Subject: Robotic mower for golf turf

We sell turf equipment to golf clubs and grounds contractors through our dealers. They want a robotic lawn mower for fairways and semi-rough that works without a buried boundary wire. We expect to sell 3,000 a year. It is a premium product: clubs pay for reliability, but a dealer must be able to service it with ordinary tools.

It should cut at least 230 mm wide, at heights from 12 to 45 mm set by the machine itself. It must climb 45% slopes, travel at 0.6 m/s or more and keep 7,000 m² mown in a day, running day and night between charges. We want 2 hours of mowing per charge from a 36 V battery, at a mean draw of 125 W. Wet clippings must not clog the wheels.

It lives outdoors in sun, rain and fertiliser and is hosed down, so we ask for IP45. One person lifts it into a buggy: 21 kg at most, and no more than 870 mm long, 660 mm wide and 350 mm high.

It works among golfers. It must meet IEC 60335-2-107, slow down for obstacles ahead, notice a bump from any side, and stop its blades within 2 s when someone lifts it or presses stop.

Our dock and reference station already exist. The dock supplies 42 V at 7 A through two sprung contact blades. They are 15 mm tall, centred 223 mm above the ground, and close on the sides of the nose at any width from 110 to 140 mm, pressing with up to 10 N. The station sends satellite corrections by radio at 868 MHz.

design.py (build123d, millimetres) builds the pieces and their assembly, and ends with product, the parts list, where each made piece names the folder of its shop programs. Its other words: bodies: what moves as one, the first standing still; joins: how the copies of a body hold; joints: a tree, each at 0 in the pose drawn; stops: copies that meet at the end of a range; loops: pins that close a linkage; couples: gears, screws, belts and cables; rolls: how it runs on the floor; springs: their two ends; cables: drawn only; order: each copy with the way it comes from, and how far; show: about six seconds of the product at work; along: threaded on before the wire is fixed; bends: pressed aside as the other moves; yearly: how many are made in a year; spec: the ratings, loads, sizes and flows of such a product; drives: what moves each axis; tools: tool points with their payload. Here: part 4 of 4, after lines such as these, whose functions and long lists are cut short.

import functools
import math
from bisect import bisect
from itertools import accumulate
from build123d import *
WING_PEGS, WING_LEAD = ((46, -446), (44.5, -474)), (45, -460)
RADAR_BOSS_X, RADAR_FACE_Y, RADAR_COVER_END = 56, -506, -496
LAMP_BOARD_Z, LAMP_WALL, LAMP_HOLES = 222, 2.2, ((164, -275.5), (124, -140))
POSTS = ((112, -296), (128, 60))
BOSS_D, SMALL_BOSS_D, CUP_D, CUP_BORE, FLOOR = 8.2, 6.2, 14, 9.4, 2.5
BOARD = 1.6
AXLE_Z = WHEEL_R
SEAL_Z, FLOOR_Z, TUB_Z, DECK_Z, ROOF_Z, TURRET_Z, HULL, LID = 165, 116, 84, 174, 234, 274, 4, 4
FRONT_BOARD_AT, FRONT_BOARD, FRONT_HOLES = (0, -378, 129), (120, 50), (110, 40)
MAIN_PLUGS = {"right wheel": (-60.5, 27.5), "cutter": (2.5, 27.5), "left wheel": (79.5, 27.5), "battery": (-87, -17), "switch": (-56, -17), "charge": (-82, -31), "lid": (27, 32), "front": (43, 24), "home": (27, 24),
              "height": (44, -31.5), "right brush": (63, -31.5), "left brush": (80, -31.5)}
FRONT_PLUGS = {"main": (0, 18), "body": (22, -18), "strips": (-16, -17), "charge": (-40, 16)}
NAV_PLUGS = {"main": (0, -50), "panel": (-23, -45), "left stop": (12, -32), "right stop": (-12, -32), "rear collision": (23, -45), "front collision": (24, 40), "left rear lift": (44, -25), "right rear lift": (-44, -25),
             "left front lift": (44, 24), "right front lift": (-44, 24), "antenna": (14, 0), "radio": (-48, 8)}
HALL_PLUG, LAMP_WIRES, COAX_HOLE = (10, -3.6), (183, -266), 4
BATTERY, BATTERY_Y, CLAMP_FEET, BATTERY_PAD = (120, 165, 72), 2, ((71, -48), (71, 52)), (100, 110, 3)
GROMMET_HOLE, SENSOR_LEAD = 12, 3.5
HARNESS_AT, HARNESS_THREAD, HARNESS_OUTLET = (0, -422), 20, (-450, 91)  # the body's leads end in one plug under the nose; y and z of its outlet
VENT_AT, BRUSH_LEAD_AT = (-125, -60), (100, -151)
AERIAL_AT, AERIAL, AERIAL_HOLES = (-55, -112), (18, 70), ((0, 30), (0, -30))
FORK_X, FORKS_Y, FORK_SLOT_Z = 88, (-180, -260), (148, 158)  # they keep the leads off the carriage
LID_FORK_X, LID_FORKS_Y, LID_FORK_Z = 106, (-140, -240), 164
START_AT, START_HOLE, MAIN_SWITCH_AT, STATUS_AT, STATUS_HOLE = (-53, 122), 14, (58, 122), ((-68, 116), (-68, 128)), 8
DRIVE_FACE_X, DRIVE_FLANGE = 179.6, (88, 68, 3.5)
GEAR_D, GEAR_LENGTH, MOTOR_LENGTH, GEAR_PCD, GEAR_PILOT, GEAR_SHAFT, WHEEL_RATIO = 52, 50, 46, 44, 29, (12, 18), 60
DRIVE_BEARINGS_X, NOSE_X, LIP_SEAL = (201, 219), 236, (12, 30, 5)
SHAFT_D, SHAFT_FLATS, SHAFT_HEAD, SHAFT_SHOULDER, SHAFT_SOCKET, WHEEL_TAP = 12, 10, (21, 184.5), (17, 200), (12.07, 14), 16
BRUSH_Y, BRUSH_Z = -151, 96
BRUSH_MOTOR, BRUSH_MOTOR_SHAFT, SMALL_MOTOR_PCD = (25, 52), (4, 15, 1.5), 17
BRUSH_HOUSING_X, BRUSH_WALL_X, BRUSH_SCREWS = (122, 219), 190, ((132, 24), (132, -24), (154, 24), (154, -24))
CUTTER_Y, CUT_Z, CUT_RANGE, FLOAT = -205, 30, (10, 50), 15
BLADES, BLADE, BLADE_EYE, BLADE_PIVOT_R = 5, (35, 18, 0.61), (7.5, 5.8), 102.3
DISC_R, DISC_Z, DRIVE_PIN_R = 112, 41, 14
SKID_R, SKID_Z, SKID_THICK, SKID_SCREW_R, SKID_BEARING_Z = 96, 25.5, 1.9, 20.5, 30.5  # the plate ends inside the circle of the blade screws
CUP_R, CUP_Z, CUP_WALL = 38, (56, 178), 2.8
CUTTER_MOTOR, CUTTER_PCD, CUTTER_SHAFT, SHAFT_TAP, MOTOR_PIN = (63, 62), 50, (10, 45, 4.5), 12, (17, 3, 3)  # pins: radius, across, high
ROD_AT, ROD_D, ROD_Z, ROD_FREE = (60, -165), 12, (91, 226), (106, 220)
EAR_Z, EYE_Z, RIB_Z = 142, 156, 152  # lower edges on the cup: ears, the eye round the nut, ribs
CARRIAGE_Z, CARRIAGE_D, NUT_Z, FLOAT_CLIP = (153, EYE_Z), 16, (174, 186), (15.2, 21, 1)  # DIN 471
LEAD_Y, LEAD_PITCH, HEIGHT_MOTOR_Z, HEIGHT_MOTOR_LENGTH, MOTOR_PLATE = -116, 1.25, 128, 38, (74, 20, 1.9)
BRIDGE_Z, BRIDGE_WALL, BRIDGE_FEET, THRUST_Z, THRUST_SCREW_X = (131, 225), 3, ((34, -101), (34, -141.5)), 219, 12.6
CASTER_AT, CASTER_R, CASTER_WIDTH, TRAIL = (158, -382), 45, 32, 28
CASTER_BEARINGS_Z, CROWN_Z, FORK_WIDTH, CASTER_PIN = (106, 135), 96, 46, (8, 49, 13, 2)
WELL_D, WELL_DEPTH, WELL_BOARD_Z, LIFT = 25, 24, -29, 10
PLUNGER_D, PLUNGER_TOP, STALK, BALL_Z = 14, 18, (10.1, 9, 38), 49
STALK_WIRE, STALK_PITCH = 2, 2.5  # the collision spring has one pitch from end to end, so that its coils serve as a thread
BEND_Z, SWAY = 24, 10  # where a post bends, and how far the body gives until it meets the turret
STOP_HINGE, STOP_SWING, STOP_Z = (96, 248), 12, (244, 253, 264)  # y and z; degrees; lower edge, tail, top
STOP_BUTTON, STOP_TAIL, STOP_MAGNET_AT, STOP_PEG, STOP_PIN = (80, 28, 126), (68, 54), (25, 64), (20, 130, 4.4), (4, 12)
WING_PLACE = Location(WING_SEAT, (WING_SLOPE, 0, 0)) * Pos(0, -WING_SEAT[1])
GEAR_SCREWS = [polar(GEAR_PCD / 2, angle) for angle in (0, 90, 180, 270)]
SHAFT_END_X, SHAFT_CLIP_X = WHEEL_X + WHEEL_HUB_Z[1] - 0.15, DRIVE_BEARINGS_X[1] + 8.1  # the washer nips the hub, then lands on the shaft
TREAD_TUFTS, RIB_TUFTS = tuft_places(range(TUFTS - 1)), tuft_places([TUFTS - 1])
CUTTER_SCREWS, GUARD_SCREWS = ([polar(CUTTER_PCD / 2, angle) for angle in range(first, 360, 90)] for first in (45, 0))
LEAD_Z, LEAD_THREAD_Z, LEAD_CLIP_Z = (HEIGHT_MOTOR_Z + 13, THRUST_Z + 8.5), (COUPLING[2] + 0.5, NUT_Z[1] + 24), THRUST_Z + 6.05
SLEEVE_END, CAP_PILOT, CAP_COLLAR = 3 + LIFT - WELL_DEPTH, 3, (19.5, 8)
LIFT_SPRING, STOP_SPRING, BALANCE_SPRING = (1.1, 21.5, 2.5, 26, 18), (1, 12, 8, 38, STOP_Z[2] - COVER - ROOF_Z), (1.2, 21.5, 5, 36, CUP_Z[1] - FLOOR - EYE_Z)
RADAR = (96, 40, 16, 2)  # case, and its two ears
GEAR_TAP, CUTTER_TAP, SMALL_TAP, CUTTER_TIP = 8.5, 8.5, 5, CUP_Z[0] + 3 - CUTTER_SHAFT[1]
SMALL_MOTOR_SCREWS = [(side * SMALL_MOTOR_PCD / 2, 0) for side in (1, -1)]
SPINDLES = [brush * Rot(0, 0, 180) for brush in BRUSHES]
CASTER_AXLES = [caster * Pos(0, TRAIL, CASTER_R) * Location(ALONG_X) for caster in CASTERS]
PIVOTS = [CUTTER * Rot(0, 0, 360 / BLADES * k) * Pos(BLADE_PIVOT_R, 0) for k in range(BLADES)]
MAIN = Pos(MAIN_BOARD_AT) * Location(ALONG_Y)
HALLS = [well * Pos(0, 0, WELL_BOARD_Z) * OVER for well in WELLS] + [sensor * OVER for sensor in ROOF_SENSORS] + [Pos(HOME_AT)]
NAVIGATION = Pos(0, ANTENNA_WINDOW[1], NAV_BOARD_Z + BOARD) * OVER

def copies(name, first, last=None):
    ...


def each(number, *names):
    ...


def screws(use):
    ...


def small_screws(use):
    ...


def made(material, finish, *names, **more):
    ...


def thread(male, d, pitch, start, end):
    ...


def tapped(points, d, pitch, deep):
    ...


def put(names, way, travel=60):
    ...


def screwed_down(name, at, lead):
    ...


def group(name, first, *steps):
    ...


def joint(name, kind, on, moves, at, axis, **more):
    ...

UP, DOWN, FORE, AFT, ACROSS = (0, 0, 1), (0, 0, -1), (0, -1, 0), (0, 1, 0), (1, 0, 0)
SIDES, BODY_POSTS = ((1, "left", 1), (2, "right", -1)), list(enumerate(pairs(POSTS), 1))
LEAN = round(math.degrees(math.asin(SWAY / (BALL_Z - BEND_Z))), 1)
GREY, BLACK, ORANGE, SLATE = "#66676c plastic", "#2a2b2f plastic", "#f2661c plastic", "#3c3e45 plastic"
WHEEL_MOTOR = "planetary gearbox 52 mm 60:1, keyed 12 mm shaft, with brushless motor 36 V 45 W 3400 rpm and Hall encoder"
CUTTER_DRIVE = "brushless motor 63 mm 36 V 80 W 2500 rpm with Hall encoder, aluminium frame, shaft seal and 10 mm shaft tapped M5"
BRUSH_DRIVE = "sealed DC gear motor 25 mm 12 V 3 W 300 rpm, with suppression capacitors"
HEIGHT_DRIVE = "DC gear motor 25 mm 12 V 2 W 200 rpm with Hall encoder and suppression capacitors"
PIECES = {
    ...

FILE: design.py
    **made("PP-GF30", BLACK, "Lower chassis", "Upper chassis", "Battery clamp", "Carrying grip", "Board holder", "Blade guard", "Brush housing"),
    **made("PA6-GF30", BLACK, "Drive wheel", "Drive housing", "Caster fork", "Caster wheel", "Cutting disc", "Skid hub", "Skid cap", "Post cap"),
    **made("PBT-GF30", BLACK, "Cutter cup", "Bridge"),  # it does not swell in the wet, so the rods keep their distance
    **made("acetal (POM)", "white plastic", "Carriage", set=True),
    **made("acetal (POM)", "white plastic", "Coupling"),
    **made("acetal (POM)", BLACK, "Brush hub", "Brush shield"),
    **made("PA6", "white plastic", "Plunger"),
    **made("stainless steel 303", "stainless steel", "Wheel shaft", "Brush shaft", "Lead screw", "Ball stud"),
    **made("aluminium 6061-T6", "aluminium", "Cutter hub"),
    **made("sintered stainless steel", "stainless steel", "Wheel insert"),
    **made("stainless steel 304", "stainless steel", "Caster pin", "Charging strip", "Socket retainer", "Lift spring", "Stop spring", "Balance spring"),
    **made("stainless spring steel 301", "stainless steel", "Collision spring"),
    **made("galvanised steel DX51D", "zinc steel", "Motor plate"),
    **made("aluminium 5052-H32", "aluminium", "Skid plate"),
    **made("tool steel O1", "steel", "Blade"),
    **made("FR4", "green", "Main board", "Front board", "Navigation board", "Hall board", "Left lamp board", "Right lamp board"),
    "Screw": {"bought": "TAPPING 3.9x13", "finish": "stainless steel"},
    "Small screw": {"bought": "TAPPING 2.9x9.5", "finish": "stainless steel"},
    "Reducer screw with thread lock": {"bought": "ISO7380 M4x10", "finish": "stainless steel"},
    "Cutter motor screw with thread lock": {"bought": "ISO7380 M4x10", "finish": "stainless steel"},
    "Guard screw with thread lock": {"bought": "ISO7380 M4x12", "finish": "stainless steel"},
    "End screw with thread lock": {"bought": "ISO7380 M4x8", "finish": "stainless steel"},
    "Disc screw with thread lock": {"bought": "ISO7380 M5x25", "finish": "stainless steel"},
    "Wheel screw with thread lock": {"bought": "ISO7380 M6x16", "finish": "stainless steel"},
    "Motor screw with thread lock": {"bought": "ISO7045 M3x6", "finish": "stainless steel"},
    "Hub set screw with thread lock": {"bought": "ISO4026 M4x6", "finish": "stainless steel"},
    "Small set screw with thread lock": {"bought": "ISO4026 M3x4", "finish": "stainless steel"},
    "Cap screw": {"bought": "countersunk screw for plastics 3 x 12, T10", "material": "stainless steel 304", "finish": "stainless steel", "threads": [{"male": True, "d": 3, "pitch": -1.3, "from": [0, 0, -1.4], "to": [0, 0, -11.8]}]},
    "Blade screw": {"bought": "shoulder screw M4x6, shoulder 5.5 x 1.2, thread lock", "material": "stainless steel 304", "finish": "stainless steel", "threads": [{"male": True, "d": 4, "pitch": 0.7, "from": [0, 0, 0], "to": [0, 0, -6]}]},
    "Wheel washer": {"bought": "large washer ISO 7093 6", "material": "stainless steel 304", "finish": "stainless steel"},
    "Disc washer": {"bought": "large washer ISO 7093 5", "material": "stainless steel 304", "finish": "stainless steel"},
    "Bonded seal": {"bought": "bonded seal M4, 7 x 1, with an NBR lip", "material": "stainless steel 304", "finish": "stainless steel"},
    "Spacer ring": {"bought": "spacer ring 8 x 12 x 1.6", "material": "stainless steel 304", "finish": "stainless steel"},
    "Bearing spacer": {"bought": "bearing spacer 8 x 11 x 22", "material": "stainless steel 304", "finish": "stainless steel"},
    "Bearing washer": {"bought": "large washer ISO 7093 3", "material": "stainless steel 304", "finish": "stainless steel"},
    "Guide rod": {"bought": "hardened and ground linear shaft 12 h6 x 135", "material": "stainless steel 420", "finish": "stainless steel"},
    "Linear ball bushing": {"bought": "flanged linear ball bushing LMH12LUU, with seals", "material": "bearing steel 100Cr6", "finish": "steel", "grams": 90},
    "Hinge pin": {"bought": "grooved pin ISO 8741 4 x 12", "material": "stainless steel 304", "finish": "stainless steel"},
    "Lead screw circlip": {"bought": "circlip DIN 471 6 x 0.7", "material": "spring steel", "finish": "blackened steel", "flexible": True},
    "Float circlip": {"bought": "circlip DIN 471 16 x 1", "material": "spring steel", "finish": "blackened steel", "flexible": True},
    "Circlip": {"bought": "circlip DIN 471 12 x 1", "material": "spring steel", "finish": "blackened steel", "flexible": True},
    "Small circlip": {"bought": "circlip DIN 471 8 x 0.8", "material": "stainless spring steel 301", "finish": "stainless steel", "flexible": True},
    "Insert": {"bought": "INSERT M4x6"},
    "Drive pin": {"bought": "ISO2338 4x6"},
    "Magnet": {"bought": "MAGNET 6x3"},
    "O-ring": {"bought": "ORING 25x2"},
    "Motor O-ring": {"bought": "ORING 58x1.5"},
    "Cable tie": {"bought": "cable tie 3.6 x 290", "material": "PA6", "finish": "black plastic", "flexible": True},
    "Inner ring 6001 2RS": {"bought": "BEARING 6001"},
    "Outer ring 6001 2RS": {"bought": "BEARING 6001"},
    "Inner ring 6000 2RS": {"bought": "BEARING 6000"},
    "Outer ring 6000 2RS": {"bought": "BEARING 6000"},
    "Inner ring 608 2RS": {"bought": "BEARING 608"},
    "Outer ring 608 2RS": {"bought": "BEARING 608"},
    "Inner ring 626 2RS": {"bought": "BEARING 626"},
    "Outer ring 626 2RS": {"bought": "BEARING 626"},
    "End cover": {"bought": "sealing end cover EC 24 x 7", "material": "rubber NBR", "finish": "black rubber"},
    "Lip seal": {"bought": "shaft seal 12 x 30 x 5", "material": "rubber NBR", "finish": "black rubber"},
    "Grommet": {"bought": "sealing grommet for a 12 mm hole", "material": "rubber EPDM", "finish": "black rubber"},
    "Harness socket": {"bought": "sealed panel socket IP67, M20 x 1, 2 x 15 A and 5 x 2 A, keyed, with gasket", "material": "PA6", "finish": "black plastic", "grams": 12,
                       "threads": [thread(True, HARNESS_THREAD, 1, (0, 0, z0), (0, 0, z1)) for z0, z1 in ((0, HULL + 8), (-11, -3))]},
    "Harness socket nut": {"bought": "lock nut M20 x 1", "material": "PA6", "finish": "black plastic", "threads": [thread(False, HARNESS_THREAD, 1, (0, 0, 0), (0, 0, 4))]},
    "Harness plug": {"bought": "sealed angled cable plug IP67, 2 x 15 A and 5 x 2 A, keyed, with coupling ring M20 x 1", "material": "PA6", "finish": "black plastic", "grams": 20},
    "Membrane vent": {"bought": "snap-in membrane vent for a 12 mm hole", "material": "TPE", "finish": "black plastic"},
    "Bristle tuft": {"bought": "tuft of nylon bristles 0.3 mm, 4 x 28.5", "material": "nylon bristle", "finish": "black plastic", "grams": 0.3, "flexible": True},
    "Long bristle tuft": {"bought": "tuft of nylon bristles 0.3 mm, 4 x 34", "material": "nylon bristle", "finish": "black plastic", "grams": 0.35, "flexible": True},
    "Start button": {"bought": "sealed snap-in push button switch 14 mm IP67", "material": "PA6", "finish": "#2e8b3d plastic", "grams": 4},
    "Main switch": {"bought": "sealed snap-in rocker switch IP67, 16 A 48 V DC, for a 19.1 x 12.8 cut-out", "material": "PA6", "finish": "black plastic", "grams": 6},
    "Status lamp": {"bought": "sealed snap-in LED indicator 8 mm IP67", "material": "PC", "finish": "clear", "grams": 1.5},
    "Battery": {"bought": "lithium-ion battery 36 V 8 Ah with protection circuit and thermistor", "material": "ABS", "finish": "#1f4f9a plastic", "grams": 2200},
    "Satellite antenna": {"bought": "active two-band GNSS patch antenna 60 mm", "material": "ceramic", "finish": "#d8cfb8 plastic", "grams": 75},
    "Radio antenna": {"bought": "printed antenna 868 MHz, 70 x 18, with U.FL lead", "material": "FR4", "finish": "black plastic", "grams": 4},
    "Radar": {"bought": "sealed radar sensor 60 GHz 12 V 2 W", "material": "PBT", "finish": "black plastic", "grams": 70},
    "Wheel reducer": {"bought": WHEEL_MOTOR, "material": "steel", "finish": "steel", "grams": 400, "threads": tapped(GEAR_SCREWS, 4, 0.7, GEAR_TAP)},
    "Planet carrier": {"bought": WHEEL_MOTOR, "material": "steel", "finish": "steel", "grams": 230},
    "Wheel motor stator": {"bought": WHEEL_MOTOR, "material": "steel", "finish": "black paint", "grams": 290},
    "Wheel motor rotor": {"bought": WHEEL_MOTOR, "material": "steel", "finish": "steel", "grams": 100},
    "Cutter motor stator": {"bought": CUTTER_DRIVE, "material": "aluminium", "finish": "aluminium", "grams": 620, "threads": tapped(CUTTER_SCREWS + GUARD_SCREWS, 4, 0.7, CUTTER_TAP)},
    "Cutter motor rotor": {"bought": CUTTER_DRIVE, "material": "steel", "finish": "steel", "grams": 220, "threads": [thread(False, 5, 0.8, (0, 0, CUTTER_TIP), (0, 0, CUTTER_TIP - SHAFT_TAP))]},
    "Brush motor": {"bought": BRUSH_DRIVE, "material": "steel", "finish": "zinc steel", "grams": 90, "threads": tapped(SMALL_MOTOR_SCREWS, 3, 0.5, SMALL_TAP)},
    "Brush motor shaft": {"bought": BRUSH_DRIVE, "material": "steel", "finish": "steel", "grams": 5},
    "Height motor": {"bought": HEIGHT_DRIVE, "material": "steel", "finish": "zinc steel", "grams": 70, "threads": tapped(SMALL_MOTOR_SCREWS, 3, 0.5, SMALL_TAP)},
    "Height motor shaft": {"bought": HEIGHT_DRIVE, "material": "steel", "finish": "steel", "grams": 5}}
PIECES["Wheel shaft"]["threads"] = [thread(False, 6, 1, (0, 0, SHAFT_END_X), (0, 0, SHAFT_END_X - WHEEL_TAP))]
PIECES["Lead screw"]["threads"] = [thread(True, 8, LEAD_PITCH, (0, 0, LEAD_THREAD_Z[0]), (0, 0, LEAD_THREAD_Z[1]))]
PIECES["Carriage"]["threads"] = [thread(False, 8, LEAD_PITCH, (0, 0, NUT_Z[0]), (0, 0, NUT_Z[1]))]
PIECES["Harness plug"]["threads"] = [thread(False, HARNESS_THREAD, 1, (0, 0, -11), (0, 0, -3.5))]

BODIES = {
    "chassis": ["Lower chassis-1"],
    "lead screw": each(1, "Lead screw", "Height motor shaft", "Coupling", "Inner ring 626 2RS", "Lead screw circlip"),
    "carriage": ["Carriage-1", "Magnet-9", "Float circlip-1"],
    "cutter head": [*each(1, "Cutter cup", "Cable tie", "Motor O-ring", "Cutter motor stator", "Blade guard"), *copies("Cutter motor screw with thread lock", 1, 4), *copies("Guard screw with thread lock", 1, 4),
                    *copies("Linear ball bushing", 1, 2), *screws("bushings")],
    "disc": ["Cutter motor rotor-1", "Cutter hub-1", "Hub set screw with thread lock-3", "Cutting disc-1", "Inner ring 6001 2RS-5", "Disc washer-1", "Disc screw with thread lock-1", *copies("Drive pin", 1, 2), *copies("Insert", 1, BLADES), *copies("Blade screw", 1, BLADES)],
    "skid": ["Skid hub-1", "Outer ring 6001 2RS-5", "Skid plate-1", "Skid cap-1", *copies("Cap screw", 1, 3)],
    **{f"blade {k}": [f"Blade-{k}"] for k in range(1, BLADES + 1)},
    "stop button": ["Stop button-1", *copies("Magnet", 5, 6)],
    "posts": [copy for name in ("Plunger", "Magnet", "Collision spring") for copy in copies(name, 1, 4)],  # each plunger can also rise alone
    **{f"stud {k}": [f"Ball stud-{k}"] for k, _ in BODY_POSTS},
    "shell": [*[copy for name in ("Socket", "Socket retainer") for copy in copies(name, 1, 4)], *[copy for name in ("Charging strip", "Arch bump") for copy in copies(name, 1, 2)], *copies("Magnet", 7, 8),
              *each(1, "Body", "Front bumper", "Left bumper", "Right bumper", "Rear bumper", "Radar cover", "Radar", "Nose panel", "Left wing", "Right wing", "Left cover", "Right cover", "Left pad", "Right pad", "Left lens", "Right lens"),
              *each(1, "Left lamp board", "Right lamp board", "Hatch", "Fin bump", "Rear panel", "Top cover"), *screws("covers"), *screws("bumpers"), *screws("tabs"), *small_screws("retainers"), *small_screws("lamps"), *small_screws("radar")]}
JOINTS = [
    joint("lead screw", "hinge", "chassis", "lead screw", (0, LEAD_Y, THRUST_Z), UP),
    joint("cutting height", "slide", "chassis", "carriage", (0, LEAD_Y, NUT_Z[0]), UP, range=[z - CUT_Z for z in CUT_RANGE]),
    joint("cutter float", "slide", "carriage", "cutter head", (0, ROD_AT[1], EAR_Z), UP, range=[0, FLOAT]),
    joint("cutter", "hinge", "cutter head", "disc", (0, CUTTER_Y, DISC_Z), UP),
    joint("skid plate", "hinge", "disc", "skid", (0, CUTTER_Y, SKID_BEARING_Z), UP),
    *[joint(f"blade {k}", "hinge", "disc", f"blade {k}", (place * Pos(0, 0, CUT_Z)).position, UP) for k, place in enumerate(PIVOTS, 1)],
    joint("body lift", "slide", "chassis", "posts", (*POSTS[0], DECK_Z), UP, range=[0, LIFT]),
    # The posts bend every way, so that the body also gives 8 mm to each side; the hinges say fore and aft only
    *[joint(f"collision {k}", "hinge", "posts", f"stud {k}", (*at, DECK_Z + BEND_Z), ACROSS, range=[-LEAN, LEAN], flexes=f"Collision spring-{k}") for k, at in BODY_POSTS],
    joint("socket", "ball", "stud 1", "shell", (*POSTS[0], DECK_Z + BALL_Z), UP),
    joint("stop button", "hinge", "chassis", "stop button", (0, *STOP_HINGE), (-1, 0, 0), range=[0, STOP_SWING])]
JOINS = [
    *[[f"Guide rod-{k}", end, "press"] for k in (1, 2) for end in ("Lower chassis-1", "Bridge-1")], ["Carriage-1", "Magnet-9", "stake"],
    ["Outer ring 626 2RS-1", "Bridge-1", "press"], ["Lead screw circlip-1", "Lead screw-1", "snap"], ["Float circlip-1", "Carriage-1", "snap"],
    *[[f"Drive pin-{k}", "Cutter hub-1", "press"] for k in (1, 2)], ["Outer ring 6001 2RS-5", "Skid hub-1", "press"],
    *[[insert, "Cutting disc-1", "press"] for insert in copies("Insert", 1, BLADES)],  # they are knurled, and melted in
    # These eight magnets are read through the back of their boards, and go in with the north pole down; the other way up they read as stop, lift or collision, and the mower does not start.
    # The home magnet faces the top of its sensor, and goes in with the south pole down.
    *[[f"Magnet-{k}", host, "glue"] for k, host in enumerate((*copies("Plunger", 1, 4), "Stop button-1", "Stop button-1", "Hatch-1", "Body-1"), 1)],
    *[[pin, "Upper chassis-1", "press"] for pin in copies("Hinge pin", 1, 2)],
    # Both ends of a collision spring are screwed home in threads, which carry its pull and its bending.
    *[[f"Ball stud-{k}", f"Collision spring-{k}", "press"] for k, _ in BODY_POSTS],  # the coils are tight on the thread's root, and wrap tighter if the stud is turned back
    *[[f"Collision spring-{k}", f"Plunger-{k}", "glue"] for k, _ in BODY_POSTS],  # epoxy on the lowest coil only locks this thread against turning
    ["Grommet-1", "Lower chassis-1", "snap"], ["Grommet-2", "Lower chassis-1", "snap"], ["Membrane vent-1", "Upper chassis-1", "snap"],
    ["Start button-1", "Upper chassis-1", "snap"], ["Battery pad-1", "Battery-1", "glue"], ["Main switch-1", "Upper chassis-1", "snap"], *[[lamp, "Upper chassis-1", "snap"] for lamp in copies("Status lamp", 1, 2)], ["Satellite antenna-1", "Navigation board-1", "glue"],
    ["Fin bump-1", "Hatch-1", "glue"]]
COUPLES = [{"follows": "lead screw", "drive": "cutting height", "ratio": -360 / LEAD_PITCH, "between": ["Lead screw-1", "Carriage-1"]}]
DRIVES = [
    {"joint": "cutter", "by": ["Cutter motor stator-1", "Cutter motor rotor-1"], "rated": 0.3, "peak": 0.65, "speed": 15000},
    {"joint": "cutting height", "by": ["Height motor-1", "Height motor shaft-1"], "rated": 90, "peak": 250, "speed": 4}]
BENDS, ORDER = [], []

for k, side, out in SIDES:
    two, outward, inward = (2 * k - 1, 2 * k), (out, 0, 0), (-out, 0, 0)
    tufts, long_tufts = (copies(name, (k - 1) * len(places) + 1, k * len(places)) for name, places in (("Bristle tuft", TREAD_TUFTS), ("Long bristle tuft", RIB_TUFTS)))
    swivel, axle = ([each(n, "Inner ring 608 2RS", "Outer ring 608 2RS") for n in numbers] for numbers in (two, [n + 4 for n in two]))
    BODIES[f"{side} wheel"] = [*each(k, "Drive wheel", "Wheel insert", "Tyre", "Wheel cover", "Cover rim", "Reflector", "Wheel washer", "Wheel screw with thread lock", "Wheel shaft", "Circlip", "Planet carrier"), *copies("Inner ring 6001 2RS", *two)]
    BODIES[f"{side} rotor"] = each(k, "Wheel motor rotor")
    BODIES[f"{side} brush"] = [*each(k, "Brush hub", "Brush shield", "Brush shaft", "Inner ring 6000 2RS", "Brush motor shaft", "Small set screw with thread lock", "Hub set screw with thread lock", "End screw with thread lock"), *tufts, *long_tufts]
    BODIES[f"{side} fork"] = [*each(k, "Caster fork", "Caster pin", "Small circlip", "Bearing spacer"), *each(k + 2, "Caster pin", "Small circlip", "Bearing spacer"), *copies("Spacer ring", *two), *[inner for inner, _ in swivel + axle]]
    BODIES[f"{side} caster wheel"] = [f"Caster wheel-{k}", *[outer for _, outer in axle]]
    JOINTS += [
        joint(f"{side} wheel", "hinge", "chassis", f"{side} wheel", (out * DRIVE_BEARINGS_X[1], 0, AXLE_Z), ACROSS),
        joint(f"{side} rotor", "hinge", "chassis", f"{side} rotor", (out * (DRIVE_FACE_X - GEAR_LENGTH), 0, AXLE_Z), ACROSS),
        joint(f"{side} brush", "hinge", "chassis", f"{side} brush", (out * (BRUSH_HOUSING_X[1] - 4), BRUSH_Y, BRUSH_Z), ACROSS),
        joint(f"{side} swivel", "hinge", "chassis", f"{side} fork", (out * CASTER_AT[0], CASTER_AT[1], CASTER_BEARINGS_Z[0]), UP),
        joint(f"{side} caster wheel", "hinge", f"{side} fork", f"{side} caster wheel", CASTER_AXLES[k - 1].position, ACROSS)]
    JOINS += [
        [f"Wheel shaft-{k}", f"Planet carrier-{k}", "glue"],  # the key drives; a removable retaining compound takes up its play
        [f"Wheel insert-{k}", f"Drive wheel-{k}", "overmould"], [f"End cover-{k}", "Lower chassis-1", "press"], [f"Brush shield-{k}", f"Brush hub-{k}", "weld"],
        [f"Tyre-{k}", f"Drive wheel-{k}", "overmould"], [f"Wheel cover-{k}", f"Drive wheel-{k}", "snap"], [f"Cover rim-{k}", f"Wheel cover-{k}", "weld"], [f"Reflector-{k}", f"Wheel cover-{k}", "weld"],
        [f"Circlip-{k}", f"Wheel shaft-{k}", "snap"], [f"Lip seal-{k}", f"Drive housing-{k}", "press"], *[[f"Outer ring 6001 2RS-{n}", f"Drive housing-{k}", "press"] for n in two],
        *[join for n in (k, k + 2) for join in ([f"Caster pin-{n}", f"Caster fork-{k}", "press"], [f"Small circlip-{n}", f"Caster pin-{n}", "snap"])],
        *[[outer, "Lower chassis-1", "press"] for _, outer in swivel], *[[outer, f"Caster wheel-{k}", "press"] for _, outer in axle],
        *[[tuft_, f"Brush hub-{k}", "press"] for tuft_ in tufts + long_tufts],  # each is folded round a wire staple and driven into its hole
        [f"Outer ring 6000 2RS-{k}", f"Brush housing-{k}", "press"], [f"{side.title()} pad-1", f"{side.title()} cover-1", "glue"], [f"{side.title()} wing-1", "Nose panel-1", "weld"],
        *[[copy, "Body-1", how] for copy, how in ((f"{side.title()} lens-1", "glue"), (f"{side.title()} lamp board-1", "glue"), (f"Arch bump-{k}", "glue"), *[(f"Socket-{n}", "press") for n in two])]]
    COUPLES += [{"follows": f"{side} rotor", "drive": f"{side} wheel", "ratio": WHEEL_RATIO, "between": each(k, "Wheel motor rotor", "Planet carrier"), "unit": True}]
    DRIVES += [
        {"joint": f"{side} wheel", "by": each(k, "Wheel motor stator", "Wheel motor rotor"), "rated": 5.5, "peak": 12, "speed": 330},
        {"joint": f"{side} brush", "by": each(k, "Brush motor", "Brush motor shaft"), "rated": 0.08, "peak": 0.3, "speed": 1800}]
    BENDS += [[tuft_, f"Tyre-{k}"] for tuft_ in tufts + long_tufts] + [[tuft_, f"Drive wheel-{k}"] for tuft_ in long_tufts]
    ORDER += [
        group(f"{side} output", f"Drive housing-{k}", put(each(two[0], "Inner ring 6001 2RS", "Outer ring 6001 2RS"), inward), put(each(two[1], "Inner ring 6001 2RS", "Outer ring 6001 2RS"), outward)),
        group(f"{side} drive", each(k, "Wheel reducer", "Planet carrier", "Wheel motor stator", "Wheel motor rotor"), put(f"Wheel shaft-{k}", outward), put(f"@{side} output", outward, 110),
              *[put(copies(name, 4 * k - 3, 4 * k), outward) for name in ("Bonded seal", "Reducer screw with thread lock")], put(f"Circlip-{k}", outward), put(f"Lip seal-{k}", outward), put(f"Drive gasket-{k}", inward, 120)),
        group(f"{side} tread", f"Wheel insert-{k}", put(f"Drive wheel-{k}", outward), {"put": [f"Tyre-{k}"], "in_place": "poured"}),  # the wheel is injected round its insert, and the tyre round the wheel in a second mould
        group(f"{side} wheel cover", f"Wheel cover-{k}", put(each(k, "Cover rim", "Reflector"), outward)),
        group(f"{side} bristles", f"Brush hub-{k}", put(f"Brush shield-{k}", inward),
              *[put(tuft_, [round(v, 4) for v in Plane(SPINDLES[k - 1] * place).z_dir], 30) for tuft_, place in zip(tufts + long_tufts, TREAD_TUFTS + RIB_TUFTS)]),
        group(f"{side} brush unit", f"Brush housing-{k}", put(each(k, "Brush motor", "Brush motor shaft"), inward, 110), put(copies("Motor screw with thread lock", *two), outward), put(each(k, "Inner ring 6000 2RS", "Outer ring 6000 2RS"), outward),
              put(f"Brush shaft-{k}", outward), put(f"Small set screw with thread lock-{k}", DOWN), put(f"@{side} bristles", outward, 80), put(f"End screw with thread lock-{k}", outward), put(f"Hub set screw with thread lock-{k}", DOWN)),
        group(f"{side} roller", f"Caster wheel-{k}", put(axle[0], (-1, 0, 0)), put(f"Bearing spacer-{k + 2}", ACROSS), put(axle[1], ACROSS)),
        group(f"{side} caster", f"Caster fork-{k}", put(f"Caster pin-{k}", DOWN, 120), put(f"@{side} roller", DOWN, 100), put(copies("Spacer ring", *two), DOWN), put(f"Caster pin-{k + 2}", (-1, 0, 0), 70), put(f"Small circlip-{k + 2}", ACROSS, 30)),
        group(f"{side} shoulder", f"{side.title()} cover-1", put(f"{side.title()} pad-1", UP))]

ORDER += [
    group("cutter motor", "Cutter cup-1", put("Motor O-ring-1", UP, 140), put(each(1, "Cutter motor stator", "Cutter motor rotor"), UP, 160), put(copies("Cutter motor screw with thread lock", 1, 4), DOWN),
          put(copies("Linear ball bushing", 1, 2), UP, 80), put(screws("bushings"), UP)),
    group("cutter head", "Carriage-1", put("Magnet-9", DOWN), put("Balance spring-1", UP), put("@cutter motor", UP, 160), put("Float circlip-1", UP)),
    group("height drive", "Motor plate-1", put(each(1, "Height motor", "Height motor shaft"), DOWN), put(copies("Motor screw with thread lock", 5, 6), UP), put("Coupling-1", UP)),
    group("bridge", "Bridge-1", put(each(1, "Inner ring 626 2RS", "Outer ring 626 2RS"), UP), put(copies("Bearing washer", 1, 2), UP), put(small_screws("thrust"), UP)),
    group("hub", "Cutter hub-1", put(copies("Drive pin", 1, 2), DOWN)),
    group("disc", "Cutting disc-1", put(copies("Insert", 1, BLADES), DOWN), put(copies("Blade", 1, BLADES), DOWN), put(copies("Blade screw", 1, BLADES), DOWN)),
    group("skid bearing", "Skid hub-1", put(each(5, "Inner ring 6001 2RS", "Outer ring 6001 2RS"), DOWN)),
    group("controller", "Board holder-1", put("Main board-1", FORE), put(small_screws("main"), FORE)),
    group("receiver", "Navigation board-1", put("Satellite antenna-1", UP)),
    *[group(f"stalk {k}", f"Collision spring-{k}", screwed_down(f"Ball stud-{k}", at, STALK_PITCH)) for k, at in BODY_POSTS],
    *[group(f"plunger {k}", f"Plunger-{k}", screwed_down(f"@stalk {k}", at, STALK_PITCH), put(f"Magnet-{k}", DOWN)) for k, at in BODY_POSTS],
    group("rocker", "Stop button-1", put(copies("Magnet", 5, 6), DOWN)),
    group("lid", "Upper chassis-1", put(["Membrane vent-1", "Main switch-1", "Start button-1", *copies("Status lamp", 1, 2)], UP), put("@receiver", DOWN, 130), put(small_screws("navigation"), DOWN, 130),
          put(["Radio antenna-1", *copies("Hall board", 1, 8)], DOWN, 100), put(small_screws("sensors") + small_screws("aerial"), DOWN, 100), *[put(f"@plunger {k}", UP) for k, _ in BODY_POSTS], put(copies("Lift spring", 1, 4), UP, 80), put(copies("O-ring", 1, 4), UP),
          put(copies("Post cap", 1, 4), UP, 80), put(screws("caps"), UP), put(copies("Post bellows", 1, 4), UP),
          put("Stop spring-1", UP), put("@rocker", UP), *[put(f"Hinge pin-{k}", (out, 0, 0), 30) for k, _, out in SIDES]),
    group("radar", "Radar cover-1", put("Radar-1", AFT), put(small_screws("radar"), AFT)),
    group("nose", "Nose panel-1", put(copies("Charging strip", 1, 2), Plane(WING_PLACE).z_dir), put(["Left wing-1", "Right wing-1"], Plane(WING_PLACE).z_dir)),
    group("hatch", "Hatch-1", put("Fin bump-1", UP), put("Magnet-7", DOWN)),
    group("shell", "Body-1", put(["Magnet-8", *copies("Socket", 1, 4)], DOWN, 130), put(copies("Socket retainer", 1, 4), DOWN, 130), put(small_screws("retainers"), DOWN, 130),
          put(each(1, "Left lamp board", "Right lamp board"), DOWN, 130), put(small_screws("lamps"), DOWN, 130), put(["Left lens-1", "Right lens-1", *copies("Arch bump", 1, 2)], UP),
          put("@left shoulder", UP), put("@right shoulder", UP), put("@hatch", UP), put("@nose", UP, 130), put("Rear panel-1", UP), put("Top cover-1", UP), put(screws("covers"), DOWN, 180),
          put("@radar", DOWN, 120), put(screws("tabs"), DOWN, 120), put(["Front bumper-1", "Left bumper-1", "Right bumper-1", "Rear bumper-1"], DOWN, 150), put(screws("bumpers"), DOWN, 200)),
    {"put": ["Lower chassis-1"]},
    put([*copies("Grommet", 1, 2), "Harness socket-1"], DOWN), put("Harness socket nut-1", UP), put(copies("Guide rod", 1, 2), UP), put("Hall board-9", UP), put(small_screws("home"), UP),
    put("@height drive", UP, 100), put(small_screws("plate"), UP), put("Cutter bellows-1", DOWN, 80), put("@cutter head", UP, 190), {"put": ["Cable tie-1"], "in_place": "tied"},
    put("Lead screw-1", UP, 100), put("@bridge", UP, 120), put(screws("bridge"), UP, 120), put("Lead screw circlip-1", UP),
    *[step for k, side, out in SIDES for step in (
        put(f"@{side} drive", (out, 0, 0), 130), put(screws("drives")[4 * k - 4:4 * k], (out, 0, 0)), put(f"@{side} brush unit", DOWN), put(screws("brushes")[4 * k - 4:4 * k], DOWN),
        put(each(2 * k - 1, "Inner ring 608 2RS", "Outer ring 608 2RS"), DOWN), put(f"Bearing spacer-{k}", UP), put(each(2 * k, "Inner ring 608 2RS", "Outer ring 608 2RS"), UP), put(f"@{side} caster", DOWN), put(f"Small circlip-{k}", UP),
        put(f"End cover-{k}", UP))],
    put("Front board-1", UP), put(small_screws("front"), UP), put("@controller", UP, 100), put(screws("holder"), UP, 100),
    put("Battery-1", UP, 150), put("Battery pad-1", UP), put("Battery clamp-1", UP, 130), put(screws("clamp"), UP, 130), put("Chassis seal-1", UP, 80), put("@lid", UP, 110), put(screws("chassis"), UP),
    put("Carrying grip-1", DOWN), put(screws("grip"), DOWN), put("@hub", DOWN), put("Hub set screw with thread lock-3", AFT, 30), put("Blade guard-1", DOWN), put(copies("Guard screw with thread lock", 1, 4), DOWN),
    put("@disc", DOWN), put("@skid bearing", DOWN), put("Disc washer-1", DOWN), put("Disc screw with thread lock-1", DOWN), put("Skid plate-1", DOWN), put("Skid cap-1", DOWN), put(copies("Cap screw", 1, 3), DOWN),
    *[step for k, side, out in SIDES for step in (put(f"@{side} tread", (out, 0, 0), 80), put(f"Wheel washer-{k}", (out, 0, 0)), put(f"Wheel screw with thread lock-{k}", (out, 0, 0)), put(f"@{side} wheel cover", (out, 0, 0)))],
    put("@shell", UP, 260), put("Harness plug-1", DOWN)]


def plug(board, at, out=18):
    """The first two points of a lead that leaves an upright plug."""
    return [(board * Pos(*at, BOARD + z)).position for z in (2, out)]


def side_plug(board, at):
    """The last two points of a lead that ends in a plug at a board's edge."""
    return [(board * Pos(at[0], at[1] - y, BOARD + 2)).position for y in (8, 1)]


def lead(d, finish, *way):
    """A cable through points; a body's name among them carries those that follow. Its ends, and what runs along an axis, are straight."""
    body, points = "chassis", []
    for item in way:
        if isinstance(item, str):
            body = item
        else:
            points.append((body, Vector(item)))
    runs = [(b - a).normalized() for (_, a), (_, b) in zip(points, points[1:])]
    straight = [k in (0, len(runs) - 1) or max(map(abs, run)) > 0.9999 for k, run in enumerate(runs)]
    ways = [runs[0], *[a if first else b if second else (a + b).normalized() for a, b, first, second in zip(runs, runs[1:], straight, straight[1:])], runs[-1]]
    return {"d": d, "finish": finish, "through": [[name, [round(v, 1) for v in at], [round(v, 3) for v in way_]] for (name, at), way_ in zip(points, ways)]}


def main_plug(name, along=0, out=18):
    u, v = MAIN_PLUGS[name]
    return plug(MAIN, (u + along, v), out)


def front_plug(name, out, along=0):
    u, v = FRONT_PLUGS[name]
    return plug(Pos(FRONT_BOARD_AT), (u + along, v), out)


def lid_plug(name, along=0):
    u, v = NAV_PLUGS[name]
    return plug(NAVIGATION, (u + along, v), 14)


def to_sensor(name, number, *way):
    return lead(SENSOR_LEAD, SIGNAL, *lid_plug(name), *way, *side_plug(HALLS[number - 1], HALL_PLUG))


def from_socket(x):
    """The first points of a lead that leaves the harness socket inside the chassis."""
    return [(x, HARNESS_AT[1], FLOOR_Z + HULL + z) for z in (8, 22)]


def from_plug(x, top=150):
    """The first points of a lead that leaves the harness plug, and rises in front of the chassis."""
    y, z = HARNESS_OUTLET
    return [(x, y, z), (x, y - 5, z), (x, y - 17, z + 14), (x, y - 17, top)]


def through_forks(out, up):
    return [(out * FORK_X, y, FORK_SLOT_Z[0] + up) for y in (FORKS_Y[0] + 4, FORKS_Y[1] - 4)]


def to_brush(out):
    x, y = out * BRUSH_LEAD_AT[0], BRUSH_LEAD_AT[1]
    return [(out * 78, 45, 121), (out * 78, -50, 121), (out * 88, -105, 138), (x, y + 14, 140), (x, y, FLOOR_Z + HULL + 4), (x, y, FLOOR_Z - 3), (x + out * 18, y, BRUSH_Z), (out * (BRUSH_WALL_X - FLOOR - BRUSH_MOTOR[1]), y, BRUSH_Z)]


def to_strip(out):
    return ["shell", *[(WING_PLACE * Pos(out * WING_LEAD[0], WING_LEAD[1], z)).position for z in (-8, 0)]]


RUBBER, RED, SIGNAL = "black rubber", "red rubber", "grey rubber"
MOTOR_LEAD_X = DRIVE_FACE_X - GEAR_LENGTH - MOTOR_LENGTH + 9
# Rails. 36 V, 8 A at most: battery, 10 A fuse, main switch, then a DRV8412 bridge (6 A peak, sine drive, with a phase shunt) for each wheel motor and for the cutter motor; each motor's cable also carries its Hall encoder.
# 12 V, 3 A from the LM2576: a DRV8871 (1.4 A peak) for each brush motor and for the height motor with its encoder; three brake relays; the front board, and through it and a 0.5 A fuse the lamps and the radar.
# 3.3 V, 0.5 A from the LM2594: controller, the height's home sensor, and through the lid's lead the navigation board with the start button, the status lamps and the four lift, two collision and two stop sensors.
# Charging, 42 V, 7 A: the two strips, the harness plug, the switch and shunt on the front board, then diodes and the fuse on the main board. The switch is open unless the controller asks for charge; with a flat pack, docking closes it long enough to start the controller.
# Stop. Each of the two stop sensors holds its line low while it sees its magnet. A pressed button, a lost magnet or a broken lead shuts all six bridges through gates, whatever the controller asks.
# Brakes. The relay beside each large bridge drops with it, and with the power: it shorts a wheel motor, and brakes the cutter through two resistors in 1.6 s.
# The lid hangs on two leads, each with a loop of 300 mm; the body's leads end in the harness plug under the nose. The charging leads are welded to their strips; the welds are left out
CABLES = [
    lead(5, RED, *main_plug("battery", out=24), (-66, 78, 112), (-BATTERY[0] / 2, 78, 112)),
    lead(4, RED, *main_plug("switch", out=14), (-48, 96, 134), (-46, 95, 170), (-46, 72, 192), (-46, -50, 192), (-60, -66, 192), (-74, -50, 192), (-74, 60, 192), (-50, 86, 200), (34, 104, 196), (*MAIN_SWITCH_AT, ROOF_Z - 26), (*MAIN_SWITCH_AT, ROOF_Z - 17)),
    lead(4, SIGNAL, *main_plug("lid", out=12), (24, 96, 178), (20, 76, 190), (20, -50, 190), (34, -66, 192), (48, -50, 194), (48, 34, 194), (28, 56, 198), (4, 46, 208), *lid_plug("main")[::-1]),
    *[lead(5, RUBBER, *main_plug(f"{side} wheel", out=20), (out * 80, 80, 150), (out * MOTOR_LEAD_X, 40, AXLE_Z + 6), (out * MOTOR_LEAD_X, 22, AXLE_Z + 6)) for _, side, out in SIDES],
    lead(5, RUBBER, *main_plug("cutter", out=14), (-4, 92, 172), (-16, 62, 185), (-22, -20, 186), (-36, -76, 205), "cutter head", (-37, -148, 182), (-33, -166, 182), (-22, -183, 181.5), (-14, -194, 166), (-14, -194, CUP_Z[0] + 3 + CUTTER_MOTOR[1])),
    lead(3, RUBBER, *main_plug("height", out=13), (58, 93, 106), (71, 66, 113), (71, -62, 113), (50, -89, 110), (18, -89, 106), (6, -98.5, 104), (4, -104.5, 104)),
    lead(3, RUBBER, *main_plug("left brush"), *to_brush(1)),
    lead(3, RUBBER, *main_plug("right brush", out=22), (48, 91, 103), (-50, 91, 103), (-72, 76, 121), *to_brush(-1)),
    lead(4, SIGNAL, *main_plug("front", out=14), (48, 92, 170), (58, 60, 182), (66, -50, 182), (84, -115, 158), *through_forks(1, 3), (56, -322, 156), (8, -346, 158), *front_plug("main", 14)[::-1]),
    lead(SENSOR_LEAD, SIGNAL, *main_plug("home", out=14), (54, 94, 150), (70, 66, 140), (70, -70, 140), (54, -110, 128), (48, -140, 125), (36, -158, 125), (20, -163, 127), *side_plug(HALLS[8], HALL_PLUG)),
    *[lead(3, finish, *main_plug("charge", 2.75 * out), (-75 + 2 * out, 60, 113), (-75 + 2 * out, -60, 113), (-84 + 2 * out, -118, 146 + out), *through_forks(-1, 3.7 + 1.7 * out), (-62 + 2 * out, -322, 158),
           *front_plug("charge", 16, 2.75 * out)[::-1]) for out, finish in ((1, RED), (-1, RUBBER))],
    # under the lid
    lead(1.1, RUBBER, *[(NAVIGATION * Pos(0, 0, z)).position for z in (0, 5)], (NAVIGATION * Pos(7, 0, 12)).position, *[(NAVIGATION * Pos(*NAV_PLUGS["antenna"], z)).position for z in (5, BOARD + 1)]),
    lead(1.1, RUBBER, *[(NAVIGATION * Pos(*NAV_PLUGS["radio"], z)).position for z in (BOARD + 1, 10)], (-48, -52, 224), *[(AERIAL_AT[0] + 6, AERIAL_AT[1] + y, ROOF_Z - LID - BOARD - 0.6) for y in (42, 22)]),
    *[lead(2, SIGNAL, *lid_plug("panel", 4 - 4 * k), (-24 - 4 * k, 42, 214), (-48 - 5 * k, 104, 202), (x, y, ROOF_Z - 25), (x, y, ROOF_Z - deep)) for k, (x, y, deep) in enumerate(((*START_AT, 16), *[(*at, 12) for at in STATUS_AT[::-1]]))],
    *[to_sensor(f"{side} front lift", 2 * k - 1, (out * 58, -66, 208), (out * 76, -96, 172), (out * 94, -114, 162), *[(out * LID_FORK_X, y, LID_FORK_Z) for y in (LID_FORKS_Y[0] + 4, LID_FORKS_Y[1] - 4)],
                (out * 99, -261, 164), (out * 84, -277 + 4 * out, 160), (out * 86, -294 + 10 * out, 146)) for k, side, out in SIDES],
    *[to_sensor(f"{side} rear lift", 2 * k, (out * 60, 24, 208), (out * 78, 48 + 10 * out, 172), (out * 92, 58 + 10 * out, 154)) for k, side, out in SIDES],
    *[to_sensor(f"{side} stop", 4 + k, (out * 25 - 10, 26, 216), (out * 25 - 10, 42, 223)) for k, side, out in SIDES],
    to_sensor("front collision", 7, (30, -72, 215), (35, -88, 221), (35, -104, 227.5), (35, -170, 227.5), (22, -188, 227.5)),
    to_sensor("rear collision", 8, (28, 40, 214), (36, 74, 212), (44, 94, 222)),
    # from the harness socket to the front board, and from its plug to the body
    lead(4.5, SIGNAL, *from_socket(5), (14, -409, 156), *front_plug("body", 12)[::-1]),
    *[lead(3, finish, *from_socket(-3 - 2 * out), (-9 - 2.5 * out, -409, 158), *front_plug("strips", 16, -2.75 * out)[::-1]) for out, finish in ((1, RED), (-1, RUBBER))],
    *[lead(3, SIGNAL, *from_plug(8 * out), (out * 18, -460, 178), (out * 50, -420, 190), "shell", (out * 112, -338, 196), (out * 150, -306, 197), *[(out * LAMP_WIRES[0], LAMP_WIRES[1], LAMP_BOARD_Z - z) for z in (12, BOARD)]) for _, _, out in SIDES],
    lead(3, SIGNAL, *from_plug(0, 126), "shell", (6, -476, 140), (16, -478, 126), (18, -484, 112), (18, RADAR_FACE_Y + RADAR[2], 112)),
    *[lead(3, finish, *from_plug(4 * out, 160), (out * 22, -462, 194), *to_strip(out)) for out, finish in ((1, RED), (-1, RUBBER))]]

product = {
    "name": "Robotic lawn mower",
    "yearly": 3000,
    "pieces": PIECES,
    "bodies": BODIES,
    "joins": JOINS,
    "joints": JOINTS,
    "loops": [{"between": [f"stud {k}", "shell"], "at": [*at, DECK_Z + BALL_Z], "axis": list(UP), "type": "ball"} for k, at in BODY_POSTS[1:]],
    "stops": [
        {"joint": "cutter float", "at": 0, "between": ["Cutter cup-1", "Carriage-1"]},
        {"joint": "cutter float", "at": FLOAT, "between": ["Cutter cup-1", "Float circlip-1"]},
        {"joint": "body lift", "at": 0, "between": ["Plunger-1", "Upper chassis-1"]},
        {"joint": "body lift", "at": LIFT, "between": ["Plunger-1", "Post cap-1"]},
        {"joint": "stop button", "at": 0, "between": ["Stop button-1", "Upper chassis-1"]},
        {"joint": "stop button", "at": STOP_SWING, "between": ["Stop button-1", "Upper chassis-1"]}],
    "couples": COUPLES,
    "drives": DRIVES,
    "tools": [{"on": "Cutting disc-1", "at": [0, CUTTER_Y, DISC_Z], "payload_kg": 0}],
    "rolls": {"along": list(FORE), "wheels": [[f"{side} {name}", f"{tread}-{k}"] for k, side, _ in SIDES for name, tread in (("wheel", "Tyre"), ("caster wheel", "Caster wheel"))]},
    "bends": BENDS,
    "springs": [
        *[{"copy": f"Lift spring-{k}", "from": ["posts", [*at, DECK_Z + 3 - WELL_DEPTH]], "to": ["chassis", [*at, DECK_Z - CAP_PILOT]]} for k, at in BODY_POSTS],
        *[{"copy": f"Collision spring-{k}", "from": ["posts", [*at, DECK_Z + STALK[1]]], "to": [f"stud {k}", [*at, DECK_Z + STALK[2]]]} for k, at in BODY_POSTS],
        {"copy": "Balance spring-1", "from": ["carriage", [0, LEAD_Y, EYE_Z]], "to": ["cutter head", [0, LEAD_Y, CUP_Z[1] - FLOOR]]},
        {"copy": "Stop spring-1", "from": ["chassis", [0, STOP_BUTTON[2], ROOF_Z]], "to": ["stop button", [0, STOP_BUTTON[2], ROOF_Z + STOP_SPRING[-1]]]},
        # The bellows are seals that stretch, and are moulded at their fitted length
        {"copy": "Cutter bellows-1", "from": ["cutter head", [0, CUTTER_Y, CUP_Z[0]]], "to": ["chassis", [0, CUTTER_Y, FLOOR_Z + HULL]]},
        *[{"copy": f"Post bellows-{k}", "from": ["chassis", [*at, DECK_Z + FLOOR]], "to": [f"stud {k}", [*at, DECK_Z + STALK[2] + 2]]} for k, at in BODY_POSTS]],
    "cables": CABLES,
    "order": ORDER,
    "show": [
        {"move": {"cutting height": -12}, "seconds": 1},
        {"light": True, "move": {"roll": 600, "cutter": 2880, "left brush": 1440, "right brush": 1440}, "seconds": 3, "steady": True},
        {"move": {"collision 1": -LEAN, "cutter": 3120}, "seconds": 0.25},
        {"move": {"collision 1": 0, "left swivel": 180, "right swivel": -180, "cutter": 3600, "cutting height": 18}, "seconds": 1},
        {"move": {"roll": 350, "cutter": 4320, "left brush": 960, "right brush": 960}, "seconds": 1.2}],
    "spec": {"size": [780, 590, 310], "grams": 18400, "volts": 36, "watts": 125, "ip": 45, "run_hours": 2, "use": "outdoor"}}
